We want to add a working hydraulic loader crane to our range for 1/14 radio-controlled trucks: a knuckle boom with a telescope, stabiliser legs behind the cab and a separate stabiliser for the tail. The buyers already own a metal truck and want to load real weight outdoors. The rated lift is 3 kg close to the column. At full stretch, at least 430 mm from the slewing axis, I want half a kilo. It should slew at least 300 degrees, also when the truck leans 5 degrees, and fold up for driving. A 3 kg load left hanging close in mustn't sink more than 5 mm in a minute. People will want to add a grab and a rotator, so bring two spare oil services to the boom tip.

It sits on chassis rails that measure 63 mm over their outsides, with their tops 102 mm above the road. The base gets 120 mm of length behind the cab. With the legs in, nothing may be wider than 225 mm; with them out, the feet should stand at least 320 mm apart. Keep the lot under 5 kg. It runs from the truck's 7.4 V two-cell pack through an XT60 plug, at 110 W or less, and the valves work from an ordinary receiver with servo plugs. There must be a switch that stops the pump and the slewing.

We'll build 300 a year and I'd like the build cost under 1,200 euros. We're a small metalworking shop: there's no money for press tools or hardened steel moulds, and two people do all the assembly, so don't give them dozens of different cylinders to make.

---

## What the loads ask of each joint

The lift pivot stands 35 mm behind the slew axis.

- **3 kg, hook 150 mm ahead:** 29.4 N × 0.185 m = 5.4 N m at the lift joint. With the inner boom at its steepest, the hook is about 154 mm from the knuckle: 4.5 N m.
- **0.5 kg at full stretch:** 4.9 N × 0.403 m = 2.0 N m at the knuckle. I estimate 1.2 N m more for the extended boom's own weight.
- **Slewing on a 5 degree lean:** 29.4 × 0.15 × sin 5° = 0.4 N m, plus the arm.
- **Tipping moment on the slew bearings:** 4.4 N m from the load. I allow 6 N m with the arm.

## Layout

| Choice | Taken | Loses, and why |
|---|---|---|
| Knuckle drive | Ram through rocker and link | Ram straight onto the boom: 168 degrees of swing leave only 12 before dead centre. Even with all 12 at the in-line end, 3.2 N m takes a 27 mm crank and a 54 mm stroke, and the ram's foot then lies about 120 mm from the knuckle, in a 114 mm boom |
| Stabiliser beams | Two sleeves side by side | Beams end to end: at 225 mm width each half has 94.5 mm, of which a ram's fixed lengths take 48. Feet then stand 305 mm apart |
| Oil to the arm | Ten hoses through a hollow spindle | Ten-way rotary joint: 300 degrees doesn't need endless rotation, so hoses may twist |
| Telescope | Three stages of 89 mm | Two stages, each about 16 mm longer, also reach 430 mm and save a ram. I pay for the third to get a shorter closed boom and reach in hand |

The outer boom lies 36 mm to one side, so that it folds back beside the inner boom. The price is a twist of 29.4 N × 0.036 m = 1.1 N m.

## Two big rams, eleven small ones

The pump gives 4 MPa. Lift and knuckle use the same ram: 15 mm barrel, 13.4 mm bore, 6 mm rod, 33 mm stroke. It pushes with 4 × π × 13.4²/4 = 564 N. Hoop stress in the 0.8 mm wall is 4 × 13.4/1.6 = 34 MPa, low enough for brass.

With the inner boom level, the lift ram gains 18.6 mm per radian, so it gives 10.5 N m. With the booms in line, the knuckle's gains 6.84 mm and gives 3.9 N m, against the 3.2 N m above. The knuckle decides the load at full reach.

The pins are 4 mm. At the knuckle ram's foot, each half of the load acts 15.25 mm from the middle of the boom's side plate: 282 × 15.25/6.1 mm³ = 705 MPa. That calls for hardened 420 stainless.

Telescope, beams and legs share one 6 mm bore and one piston. Each pushes with 113 N. The seven long rams also share one tube, and all thirteen rams come in five kinds. This is the main answer to the cost aim and to a two-person assembly bench.

## Nested boom sections

The sections are six-sided tubes of 0.8 mm stainless with 0.25 mm between them, sliding on 0.2 mm brass pads. Fully out, they still overlap by at least 30 mm. The outer collar carries the first ram's head; each of the next two carries a head and the rod of the ram before it. Hoses run round drums and through troughs on the flank.

## Slewing with hoses down the middle

A bought 0.3 N m, 20 rpm gearmotor walks a 17-tooth pinion round a fixed 93-tooth wheel: 0.3 × 93/17 × 0.9 = 1.5 N m at 22 degrees a second. The pinion runs in its own bronze bush, so the motor's shaft carries only torque. Two 6804 bearings, 8.8 mm apart, see at most 6/0.0088 = 680 N, and a needle thrust bearing helps them. Two dowels end the swing just past 348 degrees.

## Seven valves between the frame walls

Five services and two spares need seven valves. The walls are 78 mm apart inside. Seven common 12 mm servos would take 84 mm, so I use 8 mm ones at 9.5 mm pitch. Each turns a closed-centre rotor directly, without a crank. The rotors are lapped to their bores with 0.005 mm clearance, since the trapped oil is the only brake.

The pump delivers 0.25 l/min. All rods together displace 7.6 cm³ between in and out; the tank holds 55 cm³. A ball relief valve spills to the tank.

## Pieces, materials and processes

At 300 a year without press tools, flat work is laser-cut and only the collars, boom tip and hook are cast; their wax patterns need only soft aluminium moulds.

| Pieces | Material | Process and what it asks |
|---|---|---|
| Frame, deck, boxes | Mild steel | Laser, fold, weld, paint; constant thickness |
| Column, inner boom | Stainless 304 | Laser-cut plates, welded |
| Boom sections | Stainless 304 | Laser, formed on a mandrel; one seam, on a flank without pads |
| Collars, boom tip, hook | Stainless 304 | Investment cast; holes drilled or tapped afterwards |
| Knuckle; its arm | Steel S355; brass | Milled, dowelled and silver-soldered |
| Main barrels, ram heads, pistons | Brass C360 | Turned |
| Slim tubes; rods and caps | Stainless 304; 303 | Cut tube; turned, rods ground |
| Valve block; rotors | Brass; stainless 303 | Milled and reamed; ground and lapped |
| Slew housing; turntable | Aluminium 6061; stainless 303 | Turned |
| Slew wheel; pinion | Brass; 42CrMo4 | Hobbed |
| Tank | Aluminium 6061 | Milled |

Bought: pump with motor, gearmotor, servos, speed controllers, bearings, banjos, seals and hose.

## Wiring and stopping

The battery lead has a 25 A fuse. The main switch works a transistor that cuts the pump and the slew motor. Receiver and servos stay live, so a released stick still shuts its valve. A regulator on the power board gives them 6 V, since an ordinary receiver can't take the full pack's 8.4 V.

## Hoses that must move

Ten 2.5 mm hoses stand on a 5.4 mm radius inside the 16 mm spindle bore, 3.1 mm from centre to centre. Each leg's hoses have a loop that pays out the beam's 89 mm. They enter the sleeve through a slot edged with nylon.

## Assembly and service

1. Weld, solder and paint the structures; build the rams on the bench.
2. Fit tank, valve bank and pump box, each as a unit, then the control electronics. Slide in the beams with their rams and add the front legs.
3. Screw down the slew drive, column and motor.
4. Pin on the inner boom and linkages, then the nested outer boom.
5. Run hoses, fill, bleed, and set the relief valve and the pump controller's 8 A limit.

The pump sits behind doors. The slew motor lifts out with its plate and pinion. The valve bank comes out at the rear.

## Check against the brief

| Target | Verdict |
|---|---|
| 3 kg close in | Missed in some poses, by estimate: 3 kg to 150 mm only with the inner boom level or higher and the knuckle bent 40 degrees or more. In every pose it is 2.6 kg to 120 mm. For 3 kg there, both main rams need a bore of 13.4 × √(3/2.6) = 14.4 mm, in a 16 mm barrel to keep the 0.8 mm wall; their pins then carry 15% more. But so wide a knuckle barrel would pass the lift link's bush with 0.04 mm to spare, against 0.54 mm now, so the shape of its foot and the way of its hose must first be worked out |
| 430 mm reach | Met: −35 + 114 + 136 + 3 × 89 = 482 mm |
| 0.5 kg at full stretch | To be tested: 3.2 N m needed, 3.9 available |
| Slew 300 degrees, on a 5 degree lean | Met: 348 degrees, and 1.5 N m against 6 × sin 5° = 0.5 N m with load and arm |
| Folds for driving | Met with the arm slewed across the truck, toward the pump box: lift −30 to 74 degrees, knuckle −164 to 4. Its outermost hose then lies −35 + 114 × cos 74° + 94 = 90 mm from the truck's middle, within half of 225 mm |
| Sink under 5 mm a minute | To be tested; I expect 2 to 4 mm |
| Two spare services | Met: four plugged ports at the tip |
| Rails 63 mm wide, 102 mm high | Width open: brackets and drop plates stand 2 × 31.5 = 63 mm apart, which leaves nothing for paint or the rails' tolerance. They must be set wider, once that tolerance is known. Height met: front and tail legs lift the truck 3 mm at full stroke. Bolted up by its hood cheeks, the tail stabiliser would need holes 22.5 and 33 mm below the rail tops to lift it as far. So it hangs on drop plates outside the rails: their holes lie 11.5 mm down, as on the front brackets, and the feet reach 93.5 mm below them, 105 mm in all. The hood clears rails up to 18 mm deep |
| Base 120 mm | Met: 108 mm, from the turntable's edge to the pump box's screw heads |
| 225 mm closed | Met: 189 mm front, 202 mm rear |
| Feet 320 mm apart | Met: 354 mm front, 367 mm rear |
| 5 kg | To be weighed; estimate 4.4 kg |
| Outdoor use | Not shown for rain: the control box has open vents and drains, and nothing seals the power board. It needs a protective lacquer, then a spray test together with the controllers and valve servos |
| 7.4 V, XT60, servo plugs | Met with an ordinary nine-channel receiver, which gets 6 V from the regulator |
| 110 W | To be measured: I expect 9.1 A, 67 W, in normal work. The pump motor at its 15 A limit would take 111 W alone, so its controller is set to draw 8 A at most. On a full pack, pump, slewing and lamps then take (8 + 1.6) × 8.4 = 81 W, and the servos 2.8 × 6 / 0.9 = 19 W through the regulator: 100 W. The slew and servo currents are estimates; if the real draw passes 110 W, the 8 A must come down |
| Stop switch | Met for pump and slewing |
| 1,200 euros | Not costed. Shared slim rams, laser-cut plates and bought servos serve it, but before release every piece must be priced and the two assemblers' hours timed on a first crane |

Trade-offs, and what they still need:

- 3 kg with the telescope fully out would ask 15 N m of the lift and 12 N m of the knuckle, before the arm's own weight. Nothing but the operator keeps the telescope from pushing a load past the chart. Pressure sensors in both main rams must, at the chart's limit, stop lift, knuckle and telescope and allow only the reverse of the last movement. Where they tap the rams, and the circuit that overrides the servos, have still to be worked out.
- There are no load-holding valves, and no slew brake. A burst hose would drop the load, so each loaded port of lift, knuckle and telescope needs a counterbalance valve and each leg a pilot-operated check valve, with rotors that drain both their lines at rest. Room for them must still be found: the lift ram's lower port has 7 mm beside it, and its banjo takes 6.6. Whether the unpowered gearmotor holds 0.4 N m and the arm must be tested; if not, it needs a brake.
- One valve works all four legs, so they are rigid only at full stroke and must always be run there until each has its check valve.
- The tail stabiliser arrives dry; its supply hoses are cut to suit the truck.

## Still missing from the crane

The model below doesn't yet have the counterbalance and check valves, new rotors, sensors, wider bores, wider-set brackets and drop plates, or lacquer on the power board. All of them hold up its release, as do the costing and the tests named above.

design.py (build123d, millimetres) builds the pieces and their assembly, and ends with product, the parts list, where each made piece names the folder of its shop programs. Its other words: bodies: what moves as one, the first standing still; joins: how the copies of a body hold; joints: a tree, each at 0 in the pose drawn; stops: copies that meet at the end of a range; loops: pins that close a linkage; couples: gears, screws, belts and cables; cables: drawn only; order: each copy with the way it comes from, and how far; show: about six seconds of the product at work; stands: false if it is held, hung or bolted down; mounted: what a wall, door or bench holds; beside: lies by the product; yearly: how many are made in a year; spec: the ratings, loads, sizes and flows of such a product; drives: what moves each axis; tools: tool points with their payload. Part 1 of 5:

FILE: design.py
"""Hydraulic knuckle-boom loader crane for 1/14 trucks, with its rear stabiliser.

Base: x toward the rear of the truck, y across it, the slew axis at the origin.
Column and booms: x along the link, y along its pins, z up.
"""
import math
from contextlib import contextmanager

from build123d import *


X, Y, Z = Vector(1, 0, 0), Vector(0, 1, 0), Vector(0, 0, 1)
CUT = Mode.SUBTRACT
PITCH = {1.6: 0.35, 2: 0.4, 2.5: 0.45, 3: 0.5, 4: 0.7}  # ISO metric coarse
CLEAR = {1.6: 1.8, 2: 2.2, 2.5: 2.7, 3: 3.2}  # ISO 273 fine, medium for M1.6
FINE = 0.5  # pitch of the rams' threads
POINT = 0.18  # height of a 140 degree drill point, in diameters

SLEW, LIFT, ELEVATION = -38, 72, 28
REAR_LEG_OUT = 14
STABILISER_AT = (255, -28)  # beside the crane, beyond the boom's reach with the telescope closed

# Base frame
FRAME_T, FRAME_HALF, FRAME_BOTTOM = 2, 41, 18
FRONT, FRAME_X0, REAR = -33.5, -1.5, 62
DECK_UNDER, DECK_T = 53, 3
DECK = DECK_UNDER + DECK_T
FLOOR = FRAME_BOTTOM + FRAME_T
WALKWAY_Y, FASCIA_T = -73, 1.5
FASCIA_SCREWS_Y, FASCIA_SCREW_Z = (-35, 0, 35), 48
FASCIA_LUG_W, FASCIA_LUG_T = 6, 2  # the fascia's screws go into lugs under the deck
DRAINS_Y, COVER_DRAIN_Y, DRAIN_W, DRAIN_H = (-55, 20), 56, 11, 3  # notches over the front sleeve
RAIL_HALF, BRACKET_L, BRACKET_FLANGE = 31.5, 27, 11  # chassis rails of a 1/14 truck
HOSE_WAY = (16, 22, 22.5)  # x, y and z to which the frame is notched over the rails
EDGING_T, EDGING_GRIP = 0.4, 0.06  # nylon strip on the cut edges that hoses and wires lie on; each jaw is so much closer than the sheet
RAIL_X, RAIL_Y, RAIL_H, RAIL_WIRE, RAIL_BEND = -30.5, (-65, -27), 9, 1.5, 3  # handrail
BEZEL_T, BEZEL_SCREWS = 1.5, [(55.5, -4), (55.5, 15)]
FEED_Y = {-1: -14.25, 1: 23.75}  # where pressure enters the valve bank, and where the return leaves it
DECK_HOSES = [((57.4, FEED_Y[-1]), 5), ((56.7, FEED_Y[1]), 5), ((56.7, -28.5), 6.5)]  # pressure, return, suction
NEAR_LAMP, FAR_LAMP = (-9.5, 46), (-26, 66)
TREAD_PITCH, TREAD_W, TREAD_DEPTH = 4, 0.6, 0.25

# Outriggers
SLEEVE_W, SLEEVE_H, SLEEVE_T = 16, 22, 1.3
FRONT_SLEEVE, REAR_SLEEVE, END_T = 142, 132, 2
FRONT_BEAM_Z, REAR_BEAM_Z = 32, 47
BEAM_W, BEAM_H, BEAM_T, BEAM_L = 13, 19, 0.8, 128
BEAM_REACH = 147.5  # from the sleeve's closed end to the beam's end
BEAM_RAM_Z, PLUG_L, BEAM_ROD_OUT = 2.7, 7, 11.5
ROD_SOCKET, NECK_D, NECK_W, NECK_AT = 5.8, 2, 2.1, 2.3  # a beam's rod is pushed into its plug and held by two screws in its neck
HOSE_SLOT = (5.4, -3, 17)  # half width and ends of a sleeve's slot
CARRIER_T, SWIVEL_Z, CAP_FLAT = 8, -4.5, 3.5
LOCK_R, LOCK_DEPTH = 7.5, 3  # the screw that locks a front leg up or down
BRACKET_LEG_Y, REAR_HEAD_Z = 13, -20
HOOD_HALF, HOOD_T = 28, 1
HOOD_LINE = [(-14, 78), (15.5, 71), (15.5, 58)]
HOOD_SCREWS = [(y, z) for y in (-18.5, 18.5) for z in (61, 66)]

# Slim rams: telescope, beams and legs
TUBE_D, SLIM_BORE, SLIM_ROD, LEG_ROD = 8, 6, 3, 4
SLIM_STROKE, FRONT_STROKE, REAR_STROKE = 89, 31.5, 22.5
HEAD_L, HEAD_SOCKET, HEAD_PORT, COLLAR_D = 12.8, 3, -7.8, 10
HEAD_D = {SLIM_ROD: 10.8, LEG_ROD: 11.5}  # by the rod; wide enough for a banjo's seat
SEAT_W, LEAD_IN = 5.3, 20  # the flat under a banjo's 5 mm seal; the slope that an O-ring enters a bore by
SEAL_Z = (-5.8, -4.4)
SEAL_MOUTH, NOSE_PLAY, HEAD_THREAD, GLAND_TIP = -4, 0.1, -3.25, -2.6  # a gland's nose slides in the seal's chamber, so that only its hexagon seats
PISTON_L, CAP_IN, CAP_M, CAP_SEAL = 5, 8.2, 7, 6.9
CAP_L, REAR_CAP_L, REAR_CAP_D = 6.5, 8, 10
FRONT_CAP_L, FRONT_CAP_PIVOT = 22, 17.5
LUG_T, STUB_L, ROD_TIP = 2.5, 4.5, 16
GROOVE_W, GROOVE_DEPTH = 1.3, 0.825  # for O-rings of 1 mm cord
FOOT_H, FOOT_THREAD, LEG_ROD_TIP = 7.5, 4, 5.5
HEAD_FLOOR = HEAD_SOCKET - HEAD_L

# Main rams: lift and knuckle
BARREL_D, BARREL_HEAD_D, MAIN_ROD = 15, 18, 6
BARREL_WALL = 0.8  # the thinnest that turns true, for the widest piston
MAIN_BORE = BARREL_D - 2 * BARREL_WALL
MAIN_CLOSED, MAIN_STROKE, MAIN_PISTON_L = 72, 33, 5
BARREL_FLOOR, BARREL_END, BARREL_STEP = 14, 62, 46
BASE_PORT, BASE_FLAT, TOP_PORT, TOP_FLAT = 10, 6.5, 53.2, 8.6
GLAND_BORE, GLAND_THREAD, GLAND_SCREW = 13.8, 3.6, 3  # the piston's ring passes the upper port without touching it
EYE_R, EYE_HALF, EYE_NECK, EYE_THREAD, MAIN_GLAND_M = 4.5, 3, 8, 5.2, 15
PISTON_RING, GLAND_RING = 11.6, 12  # inside diameters of the O-rings
PRESSURE = 4  # MPa, the most that the pump gives

# Slew drive
FLANGE_R, HOUSING_R, HOUSING_IN, HOUSING_FLOOR, HOUSING_TOP = 40, 37, 34.5, 61, 74.5
PILOT_R, HOUSING_SCREW_R, ACCESS_ANGLE = 18, 28.5, 38
SPINDLE_R, SPINDLE_BORE, BEARING_R, BEARING_W = 10, 8, 16, 7  # bearings 6804
LOWER_BEARING, UPPER_BEARING, HUB_TOP = 56.5, 65.3, 73.5
WHEEL_SPIGOT, SPIGOT_PLAY = 1.1, 0.04  # the wheel is centred in the upper bearing's seat, and stops short of its ring
MODULE, PINION_TEETH, WHEEL_TEETH, BACKLASH = 0.5, 17, 93, 0.04
WHEEL_T, WHEEL_BORE, WHEEL_SCREW_R, PINION_HUB, PINION_HUB_R, PINION_L = 4, 28, 19.3, 4.5, 3.5, 9.5
THRUST_Z, THRUST_T = HUB_TOP + WHEEL_T, 4
SKIRT_Z, WEB_Z, TABLE_TOP, FOOT_PLATE_T = 75, 79, 84, 2
STOP_R, MOVING_STOP, FIXED_STOP = 31.5, 150, 330
MOTOR_Y = -MODULE * (PINION_TEETH + WHEEL_TEETH) / 2
MOTOR_D, MOTOR_L, MOTOR_SCREW_X, MOTOR_TORQUE, MOTOR_RPM = 16, 32, 5.5, 0.3, 20
SHAFT_L, PINION_TOP, STOP_HOLE = 12, 3.5, 2.97  # from the motor's face; for the 3 m6 dowels
MOVING_STOP_L, FIXED_STOP_L = 18, 14  # they overlap by 4; the moving one passes 2 over the housing's screws
PINION_SCREW, PINION_BUSH_D, PINION_BUSH_L, PINION_BUSH_RIM = 2.3, 10, 5.6, (12, 1)
PINION_BUSH_BORE, PINION_PLAY = 2 * PINION_HUB_R, 0.04
COVER_H, COVER_R, COVER_FLANGE, COVER_SCREW_R, RING_SCREW_R = 37, 12.4, 2, 10.7, 37.2
COLUMN_Z = TABLE_TOP + FOOT_PLATE_T

# Column, inner boom and linkages
PLATE_T, DOUBLER_T, COLUMN_HALF, BOOM_IN = 1.5, 0.5, 15, 16
BOOM_HALF = BOOM_IN + PLATE_T + DOUBLER_T
RAM_FOOT, LIFT_PIVOT, ROCKER_PIVOT = (16.5, 118), (-35, 206), (-41, 196)
COLUMN_HEEL, COLUMN_TOE, GUSSET_X = -23.5, 21, 13.5
BACK_L, WING_L, HOSE_BAR_AT = 105, 70, 80
LINK_PIN, RAM_PIN, ROCKER_PIN, KNUCKLE_PIVOT = (21, -3), (16.7, 9.4), (107.6, 7.3), (114, 0)
BOOM_CREST, BOOM_BROW = (27, 29.3), (99.3, 24)
BELLY = [(38, 17), (93, 12.8)]
EAR_PIN = (14.7, 4.7)
LIFT_ROCKER, LIFT_LINK, KNUCKLE_ROCKER, KNUCKLE_LINK = 28.8, 10.8, 20, 16  # the lift ram's stroke ends at both ends of LIFT_RANGE, well short of dead centre
PIN_D, PIN_PLAY, BUSH_D, BUSH_PLAY, SPACER_D = 4, 0.04, 6, 0.1, 5.5
ROCKER_IN, ROCKER_T, CHEEK_OUT, CHEEK_T = 19.4, 2, 12.4, 2.5
KEEPER_L, KEEPER_T, FOOT_KEEPER, EAR_KEEPER = 6, 0.8, 145, 117
KNUCKLE_HALF, KNUCKLE_TOP, KNUCKLE_ROOF = 15.8, 20.5, 5
DOWELS, DOWEL_D, DOWEL_L = [(8.5, 17.8), (12.6, 11.2)], 2, 12  # through knuckle, arm and outer boom
LIFT_RANGE, KNUCKLE_RANGE, SLEW_HALF = (-30, 74), (-164, 4), 174

# Outer boom
BOOM_Y, BOOM_Z, HEX_HALF, HEX_APEX = 36, 14.5, 10.5, 18.3
HEX_T, HEX_GAP, HEX_R, PAD = 0.8, 0.25, 1, (8, 3, 0.2)  # the pads are dressed to a sliding fit
EDGE_BREAK = 0.2
PAD_TRACK = 1.7  # tail pads run so far to one side of a face's middle, mouth pads to the other
LUG_X0, LUG_STEP, LIP_X0, LIP_STEP, LIP = 103, 10.5, 126, 2.8, 1.6
TELE_RAMS = [(25, 37.2), (45, 40.5), (31, 49.5)]
RAM_TIE = -32  # from the third ram's head
HEAD_TURN = 80  # the first ram's front port looks down the flank, so that it clears the column when the crane is folded
TROUGH_Y, TROUGH_Z = 60.25, [-3.3, 16, 35.3]
TROUGH_L, TROUGH_HALF, TROUGH_T, TROUGH_TOP, TROUGH_FLOOR = 93, 6, 0.7, 6, 0.5
HOOPS, HOOP_T, HOOP_BOTTOM, END_HOOP_T = [-25, -56, -86], 1, -8.4, 1.5
DRUM_X, DRUM_R, ARM_T, EAR_Y, EAR_HOLES = 9, 4.5, 2, -9.9, [-1.3, 3.3]
TIP_X = LUG_X0 + 3 * LUG_STEP
TIP_PORTS, TIP_PAD = [(y, z) for z in (53, 60) for y in (42, 48.5)], 2
HOOK_PIN, HOOK_WIRE, HOOK_BOWL, HOOK_EYE = (TIP_X + LUG_T / 2, -8), 1.6, 4.6, 2.8
MANIFOLD_X, MANIFOLD_Y, MANIFOLD_Z = (15.7, 56), (15.8, 23.5), (10.3, 19.3)
MANIFOLD_PORTS = [19.5 + 6.2 * k for k in range(6)]
MANIFOLD_SCREWS = [(MANIFOLD_PORTS[k] + MANIFOLD_PORTS[k + 1]) / 2 for k in (1, 4)]
MANIFOLD_SINK = 1.4
PORT_Y, PORT_Z = sum(MANIFOLD_Y) / 2, sum(MANIFOLD_Z) / 2

# Oil fittings: M3 ports and hose 2.5 x 1.5; for the suction line M4 and hose 4 x 2.5
SUCTION_D, SUCTION_PORT_L = 4, 3.5
HOSE_D, PORT_L, HEX_AF, NIPPLE_HEX, NIPPLE_L, BANJO_Z, BANJO_L = 2.5, 2.5, 4.5, 4.5, 7.5, 3.2, 8
PIPE_D, PIPE_WALL, PIPE_Z, PIPE_SOCKET, PIPE_RISE, PIPE_BEND = 3, 0.5, 3.9, 4, 1, 6  # the copper pressure pipe, in compression banjos

# Valve bank
VALVES = [9.5 * k for k in range(-3, 4)]
VALVE_X0, VALVE_L, VALVE_HALF, VALVE_Z, VALVE_TOP = 31.5, 22, 37.5, 38.5, 46
ROTOR_D, ROTOR_PLAY, ROTOR_HUB, ROTOR_HUB_R, ROTOR_BORE = 6, 0.005, 5, 4, 2  # each rotor is lapped to its bore
PORT_A, RING_P, PORT_B, RING_T = 4.4, 8.4, 12.4, 16.4  # along a rotor: service port, pressure, service port, return
ROTOR_SEALS, BACK_UP_T, VALVE_TURN = (1.8, 20.65), 0.8, 45
RING_W, RING_DEPTH, POCKET_DEPTH, WINDOW_D, GALLERY_D = 2.4, 0.9, 0.75, 1.2, 3.3
GALLERIES = {-1: (VALVE_X0 + RING_P, VALVE_Z), 1: (VALVE_X0 + RING_T, VALVE_Z + ROTOR_D / 2)}  # pressure, return
FEED_Z = {-1: 34.5, 1: 42.4}
VALVE_SCREWS = [(VALVE_X0 + VALVE_L / 2, y) for y in (-15, 15)]
SERVO_W, SERVO_L, SERVO_H, SERVO_AXIS, SERVO_EARS = 8, 20, 16.5, 5, (-16.6, 6.6)
SERVO_PLATE_T, SPACER_L, SPACER_AT = 1.5, 10, [(-34.9, 28), (34.9, 28)]
SPLINE_D, SPLINE_L = 3.9, 2.5
STATIONS, REAR_STATIONS = [6.4 * (k - 1.5) for k in range(4)], [5.6 * k - 11.6 for k in range(4)]
REAR_BLOCK_Z, REAR_BLOCK_H, REAR_PORT_Z = 59, 6.2, 2.5
DISTRIBUTOR_X, DISTRIBUTOR_W, DISTRIBUTOR_SCREW = 4.5, 10, 15.5

# Pump box, tank and control box
BOX_T, BOX_X, BOX_OUT, BOX_Z, BOX_RIM = 1.2, (-1, 67), -85, (20, 96), 101
BOX_SCREWS = [(x, z) for x in (8, 52) for z in (26, 48)]
FACE_SCREW_Y, FACE_SCREW_Z = -78.5, (28, 58, 88)
DOOR_X, DOORS, HINGE_X, HINGE_R = (0, 65), [(20.5, 52.8), (56, 91.8)], (5, 58), 1.2
MAGNET_D, MAGNET_T = 4, 2  # a door's catch
MAGNETS = [(sum(DOOR_X) / 2, low + 4.5) for low, _ in DOORS]
PUMP_AT, PUMP_PORT, PUMP_SCREW_Z, RELIEF_T = (50, 77), 6, 9, 9
RELIEF_SCREWS = [(0, -4.6), (0, 4.6)]
TANK_X, TANK_Y, TANK_Z, TANK_WALL, LID_T, GASKET_T = (25, 64), (50, 83), (21, 97), 4, 2, 0.8
TANK_SCREWS = [(x, z) for x in (31, 45) for z in (36, 48)]
LID_SCREWS = [(x, z) for x in (TANK_X[0] + 2.6, TANK_X[1] - 2.6) for z in (TANK_Z[0] + 2.6, TANK_Z[1] - 2.6)] + [(x, z) for x in (TANK_X[0] + 2.1, TANK_X[1] - 2.1) for z in (47, 71)]
SUCTION_AT, RETURN_AT, TANK_CAPS = (56.2, 29.5), (55.5, 72), [(35, 66), (54, 66)]
SPILL_AT, DRAIN_AT = (PUMP_AT[0] - PUMP_PORT, 67.5), (44.5, 66)  # the relief valve's own return, and the drain plug
GUARD_Y, GUARD_SCREWS, PAD_X, PAD_Z, PAD_T = 89, [(68.5, 30), (68.5, 88)], 54, (28, 43), 2.5
CONTROL_X, CONTROL_OUT, CONTROL_TOP, CONTROL_T = (-32.5, 21), 75, 85, 1
COVER_SCREWS = [(x, y) for x in (-26, 14) for y in (46, 70)]
WORK_LIGHT, SWITCH_AT, GROMMET_AT = (14, 61), (12, 54), (7, 65)
BOARD_AT, BOARD_SIZE, BOARD_HOLES = (-2, 65), (42, 32), [(-17.5, -12.5), (17.5, 12.5)]
BOARD_PADS = {"battery": [(18, -5), (18, 5)], "pump": [(-17, -1), (-17, 10)], "slew": [(-11.5, 7.5), (-11.5, 12.5)],  # plus, minus
              "receiver": [(4, 9), (4, 13)], "switch": [(0, 5), (0, 9)],
              "near lamp": [(-11, -13.5), (-8, -13.5)], "far lamp": [(-4.5, -13.5), (-1.5, -13.5)], "work light": [(2, -13.5), (5, -13.5)]}
BATTERY_WIRE, PUMP_WIRE, BATTERY_HOLE, PUMP_HOLE = 3, 2.3, 8, 7.5  # silicone wire of 1.5 and 1 mm2, and the holes of its grommets
PUMP_LEADS = (-52, 48)


# ---------------------------------------------------------------- sketches and holes

def side(y):
    """The plane across y; sketches on it are in (x, z)."""
    return Plane.XZ.offset(-y)


def across(x):
    """The plane across x; sketches on it are in (y, z)."""
    return Plane.YZ.offset(x)


def level(z):
    return Plane.XY.offset(z)


def polar(r, angle, centre=(0, 0)):
    return centre[0] + r * math.cos(math.radians(angle)), centre[1] + r * math.sin(math.radians(angle))


def heading(a, b):
    return math.degrees(math.atan2(b[1] - a[1], b[0] - a[0]))


def closed(runs, plane):
    """The face inside a chain of corners (one point), chamfers (two) and arcs (three)."""
    runs = [[plane.from_local_coords(Vector(p)) for p in run] for run in runs]
    edges = []
    for run, following in zip(runs, runs[1:] + runs[:1]):
        if len(run) > 1:
            edges.append(Edge.make_line(*run) if len(run) == 2 else Edge.make_three_point_arc(*run))
        if (run[-1] - following[0]).length > 1e-6:
            edges.append(Edge.make_line(run[-1], following[0]))
    return Face(Wire(edges))


def outline(points, plane=Plane.XY):
    """A polygon. A third number rounds that corner, or chamfers it if it is negative."""
    runs = []
    for k, point in enumerate(points):
        corner, size = Vector(*point[:2]), point[2] if len(point) > 2 else 0
        a, b = ((Vector(*points[j % len(points)][:2]) - corner).normalized() for j in (k - 1, k + 1))
        half = math.acos(a.dot(b)) / 2 if size else 0
        if size > 0:
            leg, crown = size / math.tan(half), size / math.sin(half) - size
            runs.append([corner + a * leg, corner + (a + b).normalized() * crown, corner + b * leg])
        else:
            runs.append([corner - a * size, corner - b * size] if size else [corner])
    return closed(runs, plane)


def belt(wheels, plane=Plane.XY):
    """The outline that runs anticlockwise round circles (x, y, r); a negative r is a hollow, 0 a corner."""
    normals = [heading(a, b) - math.degrees(math.acos((a[2] - b[2]) / math.dist(a[:2], b[:2]))) for a, b in zip(wheels, wheels[1:] + wheels[:1])]
    runs = []
    for k, (x, y, r) in enumerate(wheels):
        turn = (normals[k] - normals[k - 1]) % 360 - (360 if r < 0 else 0)
        runs.append([polar(r, normals[k - 1] + turn * f, (x, y)) for f in ((0, 0.5, 1) if r else (0,))])
    return closed(runs, plane)


def rect(x0, x1, y0, y1, plane=Plane.XY, r=0):
    return outline([(x0, y0, r), (x1, y0, r), (x1, y1, r), (x0, y1, r)], plane)


def disc(centre, r, plane=Plane.XY):
    return Face(Wire.make_circle(r, plane.shift_origin(plane.from_local_coords(Vector(*centre)))))


def hexagon(flats, plane=Plane.XY):
    return outline([polar(flats / math.sqrt(3), 60 * k) for k in range(6)], plane)


def section(points):
    """Half the section (r, z) of a round piece."""
    return outline(points, Plane.XZ)


def folded(line, t, r, plane):
    """The section of sheet of thickness t, bent with inside radius r along a centre line."""
    ways = [heading(a, b) for a, b in zip(line, line[1:])]
    faces = []
    for hand in (1, -1):
        face = []
        for point, before, after in zip(line, ways[:1] + ways, ways + ways[-1:]):
            turn = (after - before + 180) % 360 - 180
            reach = hand * t / 2 / math.cos(math.radians(turn / 2))
            face.append((*polar(reach, before + turn / 2 + 90, point), (r if turn * hand > 0 else r + t) if turn else 0))
        faces.append(face)
    return outline(faces[0] + faces[1][::-1], plane)


HOLES = []  # the hole table: each hole enters itself as it is cut


def hole(kind, at, along, d, depth, wall, **more):
    """Cuts a round hole from its mouth; wall lists (diameter, depth) from there on."""
    mouth = Plane(origin=at, z_dir=along)
    points = [(0, 0), *((size / 2, deep) for size, deep in wall)] + ([(0, wall[-1][1])] if wall[-1][0] else [])
    revolve(outline(points, Plane(origin=at, x_dir=mouth.x_dir, z_dir=-mouth.y_dir)), Axis(at, along), mode=CUT)
    HOLES.append({"kind": kind, "at": Vector(at), "along": mouth.z_dir, "d": d, "depth": depth, "wall": wall, **more})


def drill(at, along, d, depth, blind=False):
    hole("drill", at, along, d, depth, [(d, 0), (d, depth)] + ([(0, depth + POINT * d)] if blind else []), blind=blind)


def ream(at, along, d, depth):
    hole("ream", at, along, d, depth, [(d, 0), (d, depth)])


def counterbore(at, along, d, depth):
    hole("counterbore", at, along, d, depth, [(d, 0), (d, depth)], blind=True)


def tap(at, along, m, depth, under=2):
    """A blind tapped hole: thread to depth, the tap drill so many pitches further."""
    core, end = m - PITCH[m], depth + under * PITCH[m]
    hole("tap", at, along, m, depth, [(m, 0), (m, depth), (core, depth), (core, end), (0, end + POINT * core)], pitch=PITCH[m], blind=True, under=under)


def lead_in(at, along, d, mouth):
    """A 60 degree cone at the mouth of a bore."""
    depth = (mouth - d) / 2 / math.tan(math.radians(30))
    hole("lead", at, along, d, depth, [(mouth, 0), (d, depth)], head=mouth)


def tap_through(at, along, m, depth, pitch=None):
    hole("tap", at, along, m, depth, [(m, 0), (m, depth)], pitch=pitch or PITCH[m])


def countersink(at, along, depth):
    """For an ISO 10642 M2 screw."""
    hole("countersink", at, along, CLEAR[2], depth, [(4.6, 0), (CLEAR[2], 1.2), (CLEAR[2], depth)], head=4.6)


def port(at, along, under=2):
    """A blind M3 oil port."""
    tap(at, along, 3, PORT_L + 0.75, under)


def seat_flat(d):
    """How far from the axis of a round lies the flat that a banjo seals on."""
    return round(math.sqrt(d**2 - SEAT_W**2) / 2, 1)


def ramp(d0, d1):
    """The length of the lead-in between two bores."""
    return round(abs(d1 - d0) / 2 / math.tan(math.radians(LEAD_IN)), 1)


def tread_lines(x0, x1, y0, y1):
    """The crossing diagonals of tread plate inside a field."""
    lines, step, middle = [], TREAD_PITCH * math.sqrt(2), ((x0 + x1) / 2, (y0 + y1) / 2)
    count = int((x1 - x0 + y1 - y0) / 2 / step)
    for slope in (1, -1):
        for k in range(-count, count + 1):
            foot = middle[0] + k * step
            ends = sorted(foot + (y - middle[1]) * slope for y in (y0, y1))
            a, b = max(ends[0], x0), min(ends[1], x1)
            if b - a > 2:
                lines.append([(x, middle[1] + (x - foot) * slope) for x in (a, b)])
    return lines


def tread(field, plane, cutter):
    """Grooves by laser, or with round ends by a cutter of that diameter."""
    with BuildSketch(plane) as grooves:
        add([belt([(*a, cutter / 2), (*b, cutter / 2)]) if cutter else outline([polar(TREAD_W / 2, heading(a, b) + turn, end) for end, turn in ((a, -90), (b, -90), (b, 90), (a, 90))])
             for a, b in tread_lines(*field)])
    return grooves.sketch


def engrave(fields, cutter=0):
    for field, plane in fields:
        extrude(tread(field, plane, cutter), -TREAD_DEPTH, mode=CUT)


def gear(teeth, plane):
    """Involute teeth, 20 degrees, with one tooth on +x."""
    pitch, pressure = MODULE * teeth / 2, math.radians(20)
    base, root, tip = pitch * math.cos(pressure), pitch - 1.25 * MODULE, pitch + MODULE

    def half(r):
        angle = math.acos(min(base / r, 1))
        return math.degrees((math.pi * MODULE / 2 - BACKLASH) / (2 * pitch) + math.tan(pressure) - pressure - math.tan(angle) + angle)

    runs = []
    for k in range(teeth):
        up, down = ([polar(r, 360 * k / teeth + hand * half(r)) for r in (root, max(root, base), pitch, tip)] for hand in (-1, 1))
        runs += [up[:1], up[1:], down[:0:-1], down[:1]]
    return closed(runs, plane)


def meet(a, ra, b, rb):
    """The pin at ra from a and rb from b, on the right of the way from a to b."""
    d = math.dist(a, b)
    return polar(ra, heading(a, b) - math.degrees(math.acos((ra * ra + d * d - rb * rb) / (2 * ra * d))), a)


def carried(point, pivot, angle):
    """A point of a link, seen from the link on which it swings."""
    return polar(math.hypot(*point), heading((0, 0), point) + angle, pivot)


# ---------------------------------------------------------------- base frame

SLEEVE_TOP = FRONT_BEAM_Z + SLEEVE_H / 2
HOUSING_SCREWS = [polar(HOUSING_SCREW_R, 90 * k) for k in range(4)]
WIRE_WAY = (-25, -6, 47.5)  # through both walls


def make_frame():
    wall, bottom = FRAME_HALF - FRAME_T / 2, FRAME_BOTTOM + FRAME_T / 2
    with BuildPart() as frame:
        extrude(folded([(-wall, DECK_UNDER), (-wall, bottom), (wall, bottom), (wall, DECK_UNDER)], FRAME_T, 1.6, across(FRONT)), REAR - FRONT, dir=X)
        extrude(rect(FRONT, FRAME_X0, 0, SLEEVE_TOP, side(-FRAME_HALF)), 2 * FRAME_HALF, dir=Y, mode=CUT)
        extrude(rect(*WIRE_WAY, DECK_UNDER, side(FRAME_HALF)), 2 * FRAME_HALF, dir=-Y, mode=CUT)
        for hand in (1, -1):
            extrude(rect(FRAME_X0, HOSE_WAY[0], 0, HOSE_WAY[2], side(hand * HOSE_WAY[1])), FRAME_HALF, dir=hand * Y, mode=CUT)
        for x, z in TANK_SCREWS:
            drill((x, FRAME_HALF, z), -Y, CLEAR[2.5], FRAME_T)
            drill((x, -FRAME_HALF, z), Y, 4, FRAME_T)  # for the driver
        for x, z in BOX_SCREWS:
            tap_through((x, -FRAME_HALF, z), Y, 2, FRAME_T)
        drill((SUCTION_AT[0], FRAME_HALF, SUCTION_AT[1]), -Y, 6.5, FRAME_T)
        for x, y in VALVE_SCREWS:
            drill((x, y, FRAME_BOTTOM), Z, CLEAR[3], FRAME_T)
        for y in (-DISTRIBUTOR_SCREW, DISTRIBUTOR_SCREW):
            tap_through((DISTRIBUTOR_X, y, FRAME_BOTTOM), Z, 2, FRAME_T)
        extrude(rect(DISTRIBUTOR_X - 3, DISTRIBUTOR_X + 3, -12.5, 12.5, level(FRAME_BOTTOM), 1.5), FRAME_T, dir=Z, mode=CUT)
    return frame.part


DECK_TREAD = [((40, 52, -38, 38), level(DECK)), ((-27, -4, -70, -42), level(DECK))]


def make_deck():
    with BuildPart() as deck:
        extrude(outline([(FRONT, WALKWAY_Y, 1), (FRAME_X0, WALKWAY_Y), (FRAME_X0, -FRAME_HALF), (REAR, -FRAME_HALF), (REAR, FRAME_HALF), (FRONT, FRAME_HALF)], level(DECK_UNDER)), DECK_T, dir=Z)
        holes = [((0, 0), 2 * PILOT_R + 0.3), *DECK_HOSES, *((at, CLEAR[2]) for at in BEZEL_SCREWS), *(((RAIL_X, y), RAIL_WIRE + 0.1) for y in RAIL_Y)]
        for at, d in holes:
            drill((*at, DECK), -Z, d, DECK_T)
        for at in HOUSING_SCREWS:
            tap_through((*at, DECK), -Z, 3, DECK_T)
        engrave(DECK_TREAD)
    return deck.part


def drain(y, x):
    return rect(y - DRAIN_W / 2, y + DRAIN_W / 2, SLEEVE_TOP - DRAIN_H, SLEEVE_TOP + DRAIN_H, across(x), 0.5)


def make_fascia():
    x, y, low = FRONT - FASCIA_T / 2, WALKWAY_Y - FASCIA_T / 2, NEAR_LAMP[1] - 7
    with BuildPart() as fascia:
        extrude(folded([(x, FRAME_HALF), (x, y), (FRAME_X0, y)], FASCIA_T, 1.2, level(low)), DECK - low, dir=Z)
        extrude(rect(FRONT - FASCIA_T, FRONT + SLEEVE_W, low, SLEEVE_TOP, side(y - 1)), 120, dir=Y, mode=CUT)
        extrude(rect(-22, -6, low, 49, across(FRONT), 1.5), FASCIA_T, dir=-X, mode=CUT)  # the servo leads leave here
        for at in DRAINS_Y:
            extrude(drain(at, FRONT), FASCIA_T, dir=-X, mode=CUT)
        for at in FASCIA_SCREWS_Y:
            drill((FRONT - FASCIA_T, at, FASCIA_SCREW_Z), X, CLEAR[1.6], FASCIA_T)
        drill((NEAR_LAMP[0], y - FASCIA_T / 2, NEAR_LAMP[1]), Y, 4.1, FASCIA_T)
    return fascia.part


def make_fascia_lug():
    with BuildPart() as lug:
        extrude(rect(-FASCIA_LUG_W / 2, FASCIA_LUG_W / 2, FASCIA_SCREW_Z - FASCIA_LUG_W / 2, DECK_UNDER, across(FRONT)), FASCIA_LUG_T, dir=X)
        tap_through((FRONT, 0, FASCIA_SCREW_Z), X, 1.6, FASCIA_LUG_T)
    return lug.part


def make_handrail():
    with BuildPart() as rail:
        with BuildLine(across(RAIL_X)) as path:
            FilletPolyline((RAIL_Y[0], DECK_UNDER), (RAIL_Y[0], DECK + RAIL_H), (RAIL_Y[1], DECK + RAIL_H), (RAIL_Y[1], DECK_UNDER), radius=RAIL_BEND)
        sweep(disc((RAIL_X, RAIL_Y[0]), RAIL_WIRE / 2, level(DECK_UNDER)), path.line)
    return rail.part


def make_rear_bracket():
    """Its flange rests on the rail. The front brackets are the same."""
    y, z = RAIL_HALF + FRAME_T / 2, FRAME_BOTTOM - FRAME_T / 2
    with BuildPart() as bracket:
        extrude(folded([(y, 0), (y, z), (y - BRACKET_FLANGE, z)], FRAME_T, 1.6, across(-BRACKET_L / 2)), BRACKET_L, dir=X)
        for k in range(-2, 3):
            drill((5 * k, RAIL_HALF, 4.5), Y, CLEAR[2], FRAME_T)
    return bracket.part


PACKER_T = FRONT_BEAM_Z - SLEEVE_H / 2 - FRAME_BOTTOM


def make_bracket_packer():
    """Between a front bracket and the sleeves, so that all four brackets seat on the rails."""
    inner = RAIL_HALF + FRAME_T / 2 - BRACKET_FLANGE
    with BuildPart() as packer:
        extrude(rect(-BRACKET_L / 2, BRACKET_L / 2, inner, inner + 8, level(FRAME_BOTTOM), 1), PACKER_T, dir=Z)
    return packer.part


def make_wire_edging(wall):
    """A strip of U section on the lower edge of a wire way."""
    with BuildPart() as strip:
        t, (x0, x1, z) = EDGING_T, WIRE_WAY
        extrude(rect(-t, wall + t, z - 1.5, z + t, across(x0 + 1.5), t) - rect(EDGING_GRIP, wall - EDGING_GRIP, z - 2, z, across(x0 + 1.5)), x1 - x0 - 3, dir=X)
    return strip.part


def make_bezel():
    x, half = REAR - BEZEL_T / 2, FRAME_HALF - FRAME_T - 0.3
    with BuildPart() as bezel:
        extrude(folded([(x, FLOOR + 0.8), (x, DECK_UNDER - BEZEL_T / 2), (52, DECK_UNDER - BEZEL_T / 2)], BEZEL_T, 1.2, side(-half)), 2 * half, dir=Y)
        extrude(rect(-33, 33, 0, 46, across(REAR), 2), BEZEL_T, dir=-X, mode=CUT)
        for y0, y1 in ((-half, -10), (FEED_Y[1] - 4.5, half)):  # room for the hoses through the deck
            extrude(rect(y0, y1, 48.5, DECK_UNDER, across(REAR)), 12, dir=-X, mode=CUT)
        for at in BEZEL_SCREWS:
            drill((*at, DECK_UNDER), -Z, CLEAR[2], BEZEL_T)
    return bezel.part


# ---------------------------------------------------------------- outriggers
# A sleeve's closed end lies at y = 0; its beam runs out along +y with the ram in its upper half.

def box_section(w, h, t, plane):
    return rect(-w / 2, w / 2, -h / 2, h / 2, plane, t + 0.5) - rect(t - w / 2, w / 2 - t, t - h / 2, h / 2 - t, plane, 0.5)


SLEEVE_TREAD_W = 1


def sleeve_tread(length, hand):
    """On the flank that looks outward."""
    return [((4, length - 4, 3 - SLEEVE_H / 2, SLEEVE_H / 2 - 3) if hand > 0 else (4 - length, -4, 3 - SLEEVE_H / 2, SLEEVE_H / 2 - 3),
             Plane(origin=(hand * SLEEVE_W / 2, 0, 0), x_dir=hand * Y, z_dir=hand * X))]


def hose_slot(grown, z):
    half, y0, y1 = HOSE_SLOT
    return rect(-half - grown, half + grown, y0 - grown, y1 + grown, level(z), 2.5 + grown)


def sleeve(length, tread_side=0):
    """Without a side for the tread, it is the sawn tube."""
    with BuildPart() as tube:
        extrude(box_section(SLEEVE_W, SLEEVE_H, SLEEVE_T, side(0)), length, dir=Y)
        if tread_side:
            extrude(hose_slot(0, -SLEEVE_H / 2), SLEEVE_T, dir=Z, mode=CUT)
            engrave(sleeve_tread(length, tread_side), SLEEVE_TREAD_W)
    return tube.part


def make_front_sleeve():
    return sleeve(FRONT_SLEEVE, 1)


def make_rear_sleeve():
    return sleeve(REAR_SLEEVE, -1)


def make_slot_edging():
    """A strip of U section round a sleeve's slot; the leg's hoses slide on it."""
    t, under = EDGING_T, -SLEEVE_H / 2
    with BuildPart() as strip:
        extrude(hose_slot(0.6, under - t) - hose_slot(-t, under - t), SLEEVE_T + 2 * t, dir=Z)
        extrude(hose_slot(1, under + EDGING_GRIP) - hose_slot(0, under + EDGING_GRIP), SLEEVE_T - 2 * EDGING_GRIP, dir=Z, mode=CUT)
        extrude(rect(-SLEEVE_W, SLEEVE_W, -SLEEVE_H, SLEEVE_H, side(0)), 5, dir=-Y, mode=CUT)
    return strip.part


END_TREAD = [((2 - SLEEVE_W / 2, SLEEVE_W / 2 - 2, 2 - SLEEVE_H / 2, SLEEVE_H / 2 - 2), side(-END_T))]


def end_plate(fields=()):
    with BuildPart() as plate:
        extrude(rect(-SLEEVE_W / 2, SLEEVE_W / 2, -SLEEVE_H / 2, SLEEVE_H / 2, side(0), SLEEVE_T + 0.5), END_T, dir=-Y)
        countersink((0, -END_T, BEAM_RAM_Z), Y, END_T)
        engrave(fields)
    return plate.part


def make_sleeve_end():
    return end_plate()


def make_rear_end_plate():
    return end_plate(END_TREAD)


NECK_Y, PLUG_HALF = ROD_SOCKET - PLUG_L - NECK_AT, BEAM_W / 2 - BEAM_T - 0.05


def beam(slot=True):
    """Its outer end lies at y = 0."""
    with BuildPart() as tube:
        extrude(box_section(BEAM_W, BEAM_H, BEAM_T, side(0)), BEAM_L, dir=-Y)
        if slot:  # for the leg's hoses
            extrude(rect(-4.6, 4.6, -14, 3, level(-BEAM_H / 2), 2.5), BEAM_T, dir=Z, mode=CUT)
            for hand in (1, -1):
                drill((hand * BEAM_W / 2, NECK_Y, BEAM_RAM_Z), -hand * X, CLEAR[2], BEAM_T)
    return tube.part


def make_beam():
    return beam()


def beam_plug(hand):
    """The spigot that is soldered into the ram's half of a beam."""
    top = BEAM_H / 2 - BEAM_T - 0.05
    return rect(-PLUG_HALF, PLUG_HALF, *sorted((-1.5 * hand, top * hand)), side(0), 1)


def rod_socket(z):
    counterbore((0, -PLUG_L, z), Y, SLIM_ROD + 0.1, ROD_SOCKET)
    lead_in((0, -PLUG_L, z), Y, SLIM_ROD + 0.1, SLIM_ROD + 1.4)
    for hand in (1, -1):
        tap_through((hand * PLUG_HALF, NECK_Y, z), -hand * X, 2, PLUG_HALF - NECK_D / 2)


def make_leg_carrier():
    pad = 1.7
    stop = math.sqrt((TUBE_D / 2) ** 2 - (CAP_FLAT - pad) ** 2)
    with BuildPart() as carrier:
        extrude(rect(-7, 7, SWIVEL_Z - 10.5, BEAM_H / 2, side(0), 1), CARRIER_T, dir=Y)
        extrude(beam_plug(1), PLUG_L, dir=-Y)
        for z0, z1 in ((6.5, 9.5), (-9.5, -6.5)):  # stop pads for the leg, up and down
            extrude(rect(stop, 7, SWIVEL_Z + z0, SWIVEL_Z + z1, side(CARRIER_T)), pad, dir=Y)
        rod_socket(BEAM_RAM_Z)
        tap((0, CARRIER_T, SWIVEL_Z), -Y, 3, 5)
        for dz in (LOCK_R, -LOCK_R):
            counterbore((0, CARRIER_T, SWIVEL_Z + dz), -Y, 3.1, LOCK_DEPTH)
    return carrier.part


def make_leg_bracket():
    """The leg's tube is soldered between its cheeks, and the head bears on their underside."""
    bottom, nose = REAR_HEAD_Z + HEAD_L, BRACKET_LEG_Y + 2
    with BuildPart() as bracket:
        extrude(outline([(0, bottom), (nose, bottom), (nose, 2), (7, BEAM_H / 2), (0, BEAM_H / 2)], across(-7)), 14, dir=X)
        extrude(beam_plug(-1), PLUG_L, dir=-Y)
        extrude(rect(-3, 3, 0, nose + 3, level(bottom), 2.1) + disc((0, BRACKET_LEG_Y), TUBE_D / 2 + 0.05, level(bottom)), BEAM_H, dir=Z, mode=CUT)
        extrude(rect(-3, 3, 2, BEAM_H, side(0), 1.6), 2.1, dir=Y, mode=CUT)  # lets the leg's two hoses out of the beam
        rod_socket(-BEAM_RAM_Z)
    return bracket.part


def make_foot():
    with BuildPart() as foot:
        revolve(section([(0, 0), (6.5, 0, -0.3), (6.5, 1.5), (3.2, 4.8), (3.2, FOOT_H, -0.4), (0, FOOT_H)]), Axis.Z)
        tap((0, 0, FOOT_H), -Z, 3, FOOT_THREAD + 0.8)
    return foot.part


HOOD_TOP = Plane(origin=(HOOD_LINE[0][0], 0, HOOD_LINE[0][1])).rotated((0, -heading(*HOOD_LINE[:2]), 0)).offset(HOOD_T / 2)
HOOD_TREAD = [((2, 26.5, 2 - HOOD_HALF, HOOD_HALF - 2), HOOD_TOP), ((2 - HOOD_HALF, HOOD_HALF - 2, 59, 69), across(SLEEVE_W))]


def make_hood():
    with BuildPart() as hood:
        extrude(folded(HOOD_LINE, HOOD_T, 1, side(-HOOD_HALF)), 2 * HOOD_HALF, dir=Y)
        for y, z in HOOD_SCREWS:
            drill((SLEEVE_W, y, z), -X, CLEAR[1.6], HOOD_T)
            drill((SLEEVE_W, math.copysign(6, y), z), -X, 3.2, HOOD_T)
        engrave(HOOD_TREAD)
    return hood.part


def make_hood_cheek():
    """Carries the hood, and hangs on a drop plate."""
    (x0, z0), (x1, z1), (_, foot) = HOOD_LINE
    with BuildPart() as cheek:
        extrude(outline([(-21, foot + 2, 2), (-17.5, foot + 2), (-17.5, foot - 2), (-SLEEVE_W, foot - 2), (-SLEEVE_W, foot, SLEEVE_T + 0.5), (-12.5, foot), (-12.5, 71.5, 2), (8, 68, 2), (8, foot), (x1 + 0.5, foot), (x1 + 0.5, z1 + 0.4, 1.5), (x0, z0 + 0.5), (x0 - 1, z0 - 0.5), (-21, z0 - 0.5, 2)], side(0)), HOOD_T, dir=Y)
    return cheek.part


DROP_X, DROP_FOOT, DROP_HOLE_Z = -14, 61, 85  # rear edge, foot and holes; these lie as far below the rail's top as a front bracket's


def make_drop_packer():
    """Brings a drop plate out to the outside of the rail."""
    with BuildPart() as packer:
        extrude(rect(DROP_X - 6.5, DROP_X, DROP_FOOT, 77, side(0), 1), RAIL_HALF - HOOD_HALF - HOOD_T, dir=Y)
    return packer.part


def make_drop_plate():
    """Bolts to the chassis rail, and hangs the stabiliser so low that its feet lift the truck."""
    with BuildPart() as plate:
        extrude(rect(DROP_X - 19, DROP_X, DROP_FOOT, DROP_HOLE_Z + 5, side(0), 2), FRAME_T, dir=Y)
        for x in (DROP_X - 14.5, DROP_X - 4.5):
            drill((x, 0, DROP_HOLE_Z), Y, CLEAR[2.5], FRAME_T)
    return plate.part


def make_rear_distributor():
    """Splits the four outrigger lines to left and right; it is low enough for their banjos to stand under the hood."""
    nose = REAR_STATIONS[0] - 2.9
    with BuildPart() as block:
        extrude(outline([(nose, -6), (11, -6, 2.1), (11, -21.5), (15, -21.5), (15, 21.5), (11, 21.5), (11, 6, 2.1), (nose, 6)]), REAR_BLOCK_H, dir=Z)
        extrude(rect(11, 15, -21.5, 21.5), 9, dir=Z)
        for x in REAR_STATIONS:
            drill((x, -6, REAR_PORT_Z), Y, 2, 12)
            for hand in (1, -1):
                port((x, 6 * hand, REAR_PORT_Z), -hand * Y)
            port((x, 0, REAR_BLOCK_H), -Z, 1.5)
        for y, z in HOOD_SCREWS:
            tap_through((15, y, z - REAR_BLOCK_Z), -X, 1.6, 4)
    return block.part


def make_front_distributor():
    """Each line enters on top and leaves for both beams and, below, for the rear stabiliser."""
    half = DISTRIBUTOR_W / 2
    with BuildPart() as block:
        extrude(rect(-half, half, -18.5, 18.5), 9, dir=-Z)
        for y in STATIONS:
            drill((0, y, 0), -Z, 2.5, 9)
            for at, along in (((0, y, 0), -Z), ((0, y, -9), Z), ((-half, y, -4.5), X), ((half, y, -4.5), -X)):
                port(at, along)
        for y in (-DISTRIBUTOR_SCREW, DISTRIBUTOR_SCREW):
            drill((0, y, 0), -Z, CLEAR[2], 9)
    return block.part


# ---------------------------------------------------------------- slim rams
# z runs along the rod from the face of the head

def tube_length(stroke):
    return stroke + PISTON_L + CAP_IN


def ram_tube(stroke):
    r, bore_r, core, length = TUBE_D / 2, SLIM_BORE / 2, (CAP_M - FINE) / 2, tube_length(stroke)
    with BuildPart() as tube:
        revolve(section([(CAP_M / 2, 0), (r, 0), (r, length, -0.2), (bore_r, length), (bore_r, 5.3 + ramp(2 * core, SLIM_BORE)), (core, 5.3), (core, 4.5), (CAP_M / 2, 4.5)]), Axis.Z)
    return tube.part


def make_slim_tube():
    return ram_tube(SLIM_STROKE)


def make_front_leg_tube():
    return ram_tube(FRONT_STROKE)


def make_rear_leg_tube():
    return ram_tube(REAR_STROKE)


def ram_head(rod):
    r, thread, seal, way, socket = HEAD_D[rod] / 2, (rod + 3) / 2, rod / 2 + GROOVE_DEPTH, rod / 2 + 0.4, TUBE_D / 2 + 0.05
    core, flat = thread - FINE / 2, seat_flat(HEAD_D[rod])
    with BuildPart() as head:
        revolve(section([(socket, -HEAD_L), (r, -HEAD_L, -0.3), (r, 0, -0.3), (thread, 0), (thread, HEAD_THREAD), (core, HEAD_THREAD), (core, SEAL_MOUTH), (seal, SEAL_MOUTH), (seal, SEAL_Z[0]), (way, SEAL_Z[0]), (way, HEAD_FLOOR), (socket, HEAD_FLOOR)]), Axis.Z)
        extrude(rect(flat, r, -HEAD_L, 0, side(-r)), 2 * r, dir=Y, mode=CUT)
        tap_through((flat, 0, HEAD_PORT), -X, 3, flat - 0.5)
    return head.part


def make_slim_head():
    return ram_head(SLIM_ROD)


def make_leg_head():
    return ram_head(LEG_ROD)


def ram_gland(rod):
    """Closes the rod seal's chamber and clamps the head to its lug."""
    thread, hole, nose = (rod + 3) / 2, rod / 2 + 0.025, rod / 2 + GROOVE_DEPTH - NOSE_PLAY / 2
    with BuildPart() as gland:
        revolve(section([(hole, SEAL_Z[1]), (nose, SEAL_Z[1]), (nose, GLAND_TIP), (thread, GLAND_TIP, -0.35), (thread, LUG_T), (hole, LUG_T)]), Axis.Z)
        extrude(hexagon(rod + 4, level(LUG_T)) - disc((0, 0), hole, level(LUG_T)), 2.2, dir=Z)
    return gland.part


def make_slim_gland():
    return ram_gland(SLIM_ROD)


def make_leg_gland():
    return ram_gland(LEG_ROD)


def groove(r, middle):
    """The corners of an O-ring groove in a diameter 2 r, going along +z."""
    floor, a, b = r - GROOVE_DEPTH, middle - GROOVE_W / 2, middle + GROOVE_W / 2
    return [(r - 0.03, a), (floor, a), (floor, b), (r - 0.03, b)]


def make_slim_piston():
    r = SLIM_BORE / 2
    with BuildPart() as piston:
        revolve(section([(1.25, -PISTON_L), (r - 0.03, -PISTON_L, -0.3), *groove(r, -PISTON_L / 2), (r - 0.03, 0, -0.3), (1.25, 0)]), Axis.Z)
    return piston.part


def stub(m, start, length):
    """A threaded end with its relief, from the shoulder at start to the tip."""
    way, root = math.copysign(1, length), m / 2 - 0.7 * PITCH[m]
    return [(root, start), (root, start + 0.9 * way), (m / 2, start + 0.9 * way), (m / 2, start + length, -0.3), (0, start + length)]


def ram_rod(d, length, end):
    """The piston's face lies at z = 0."""
    with BuildPart() as rod:
        revolve(section([*stub(2.5, 0, -STUB_L)[::-1], (d / 2, 0), (d / 2, length, -0.3), *end]), Axis.Z)
    return rod.part


SLIM_ROD_L = SLIM_STROKE - HEAD_FLOOR + ROD_TIP
FRONT_ROD_L, REAR_ROD_L = (stroke - HEAD_FLOOR + LEG_ROD_TIP for stroke in (FRONT_STROKE, REAR_STROKE))


def make_slim_rod():
    return ram_rod(SLIM_ROD, SLIM_ROD_L, [(0, SLIM_ROD_L)])


BEAM_ROD_L = SLIM_STROKE - HEAD_FLOOR + BEAM_ROD_OUT + ROD_SOCKET


def make_beam_rod():
    r, tip, (low, high) = SLIM_ROD / 2, SLIM_ROD / 2 - 0.1, (BEAM_ROD_L - NECK_AT + hand * NECK_W / 2 for hand in (-1, 1))
    with BuildPart() as rod:
        revolve(section([*stub(2.5, 0, -STUB_L)[::-1], (r, 0), (r, low - ramp(NECK_D, SLIM_ROD)), (NECK_D / 2, low), (NECK_D / 2, high), (tip, high), (tip, BEAM_ROD_L, -0.3), (0, BEAM_ROD_L)]), Axis.Z)
    return rod.part


def make_front_leg_rod():
    return ram_rod(LEG_ROD, FRONT_ROD_L, stub(3, FRONT_ROD_L, FOOT_THREAD))


def make_rear_leg_rod():
    return ram_rod(LEG_ROD, REAR_ROD_L, stub(3, REAR_ROD_L, FOOT_THREAD))


def cap_section(tail):
    """A cap's shoulder lies at z = 0; its thread and sealed spigot point to +z."""
    r, thread = SLIM_BORE / 2, CAP_M / 2
    return section([*tail, (thread - 0.35, 0), (thread - 0.35, 0.9), (thread, 0.9), (thread, 3.7, -0.3), (r - 0.03, 3.7), *groove(r, CAP_SEAL), (r - 0.03, CAP_IN, -0.25), (0, CAP_IN)])


CAP_PORT_FLAT, REAR_CAP_FLAT = seat_flat(TUBE_D), seat_flat(REAR_CAP_D)


def cap_ways(flat, depth):
    """The seat, port and oil way of a cap."""
    extrude(rect(flat, TUBE_D, -depth - 3.25, -depth + 3.25, side(-TUBE_D)), 2 * TUBE_D, dir=Y, mode=CUT)
    port((flat, 0, -depth), -X)
    drill((0, 0, CAP_IN), -Z, 2, CAP_IN + depth, blind=True)


def make_telescope_cap():
    with BuildPart() as cap:
        revolve(cap_section([(0, -CAP_L), (TUBE_D / 2, -CAP_L, -0.3), (TUBE_D / 2, 0)]), Axis.Z)
        cap_ways(CAP_PORT_FLAT, CAP_L / 2)
    return cap.part


BEAM_RAM_Y = BEAM_REACH - PLUG_L - BEAM_ROD_OUT  # the head's face, from the sleeve's closed end
BEAM_CAP_L = BEAM_RAM_Y + HEAD_FLOOR - tube_length(SLIM_STROKE)


def make_beam_cap():
    with BuildPart() as cap:
        revolve(cap_section([(0, -BEAM_CAP_L), (2.5, -BEAM_CAP_L, -0.3), (2.5, -CAP_L), (TUBE_D / 2, -CAP_L, -0.3), (TUBE_D / 2, 0)]), Axis.Z)
        tap((0, 0, -BEAM_CAP_L), Z, 2, 4.7)
        cap_ways(CAP_PORT_FLAT, CAP_L / 2)
    return cap.part


def make_rear_leg_cap():
    with BuildPart() as cap:
        revolve(cap_section([(0, -REAR_CAP_L), (REAR_CAP_D / 2, -REAR_CAP_L, -0.3), (REAR_CAP_D / 2, 0)]), Axis.Z)
        cap_ways(REAR_CAP_FLAT, REAR_CAP_L / 2)
    return cap.part

def make_front_leg_cap():
    with BuildPart() as cap:
        revolve(cap_section([(0, -FRONT_CAP_L), (TUBE_D / 2, -FRONT_CAP_L, -0.5), (TUBE_D / 2, 0)]), Axis.Z)
        cap_ways(CAP_PORT_FLAT, CAP_L / 2)
        for hand in (1, -1):
            extrude(rect(-5, 5, -FRONT_CAP_L, -1, side(hand * CAP_FLAT)), 1, dir=hand * Y, mode=CUT)
        ream((0, -CAP_FLAT, -FRONT_CAP_PIVOT), Y, PIN_D, 2 * CAP_FLAT)
        tap_through((0, -CAP_FLAT, LOCK_R - FRONT_CAP_PIVOT), Y, 3, 2 * CAP_FLAT)
    return cap.part


def ring(bore_d, outer_d, length, edge=0.2):
    with BuildPart() as part:
        revolve(section([(bore_d / 2, 0), (outer_d / 2, 0, -edge), (outer_d / 2, length, -edge), (bore_d / 2, length)]), Axis.Z)
    return part.part


def make_ram_guide():
    """Carries the head of a beam's ram inside the beam."""
    return ring(SLIM_ROD + 3.2, BEAM_W - 2 * BEAM_T - 0.3, LUG_T, 0.5)


def make_leg_collar():
    return ring(LEG_ROD + 3.2, COLLAR_D, LUG_T)


def make_rear_leg_collar():
    return ring(LEG_ROD + 3.2, COLLAR_D, LUG_T, 0.4)


# ---------------------------------------------------------------- main rams

GLAND_NOSE = BARREL_FLOOR + MAIN_PISTON_L + MAIN_STROKE
MAIN_ROD_L = MAIN_CLOSED - EYE_NECK - BARREL_FLOOR - MAIN_PISTON_L
PISTON_STUB = MAIN_PISTON_L - 0.2  # the rod's thread ends inside the piston
MAIN_SEALS = (TOP_PORT + 3, GLAND_NOSE + 7)  # barrel, rod


def barrel_section():
    r, big, inner, thread = BARREL_D / 2, BARREL_HEAD_D / 2, MAIN_BORE / 2, MAIN_GLAND_M / 2
    core, core_end, wide, wide_end = thread - FINE / 2, BARREL_END - GLAND_THREAD - 0.8, GLAND_BORE / 2, TOP_PORT - 1.7
    return section([(0, -EYE_R), (5.5, -EYE_R), (5.5, 4), (r, 7), (r, BARREL_STEP), (big, BARREL_STEP, -0.6), (big, 49), (big - 0.4, 49), (big - 0.4, 50), (big, 50), (big, BARREL_END, -0.3), (thread, BARREL_END),
                    (thread, BARREL_END - GLAND_THREAD), (core, BARREL_END - GLAND_THREAD), (core, core_end), (wide, core_end - ramp(2 * core, GLAND_BORE)),
                    (wide, wide_end), (inner, wide_end - ramp(GLAND_BORE, MAIN_BORE)), (inner, BARREL_FLOOR), (0, BARREL_FLOOR)])
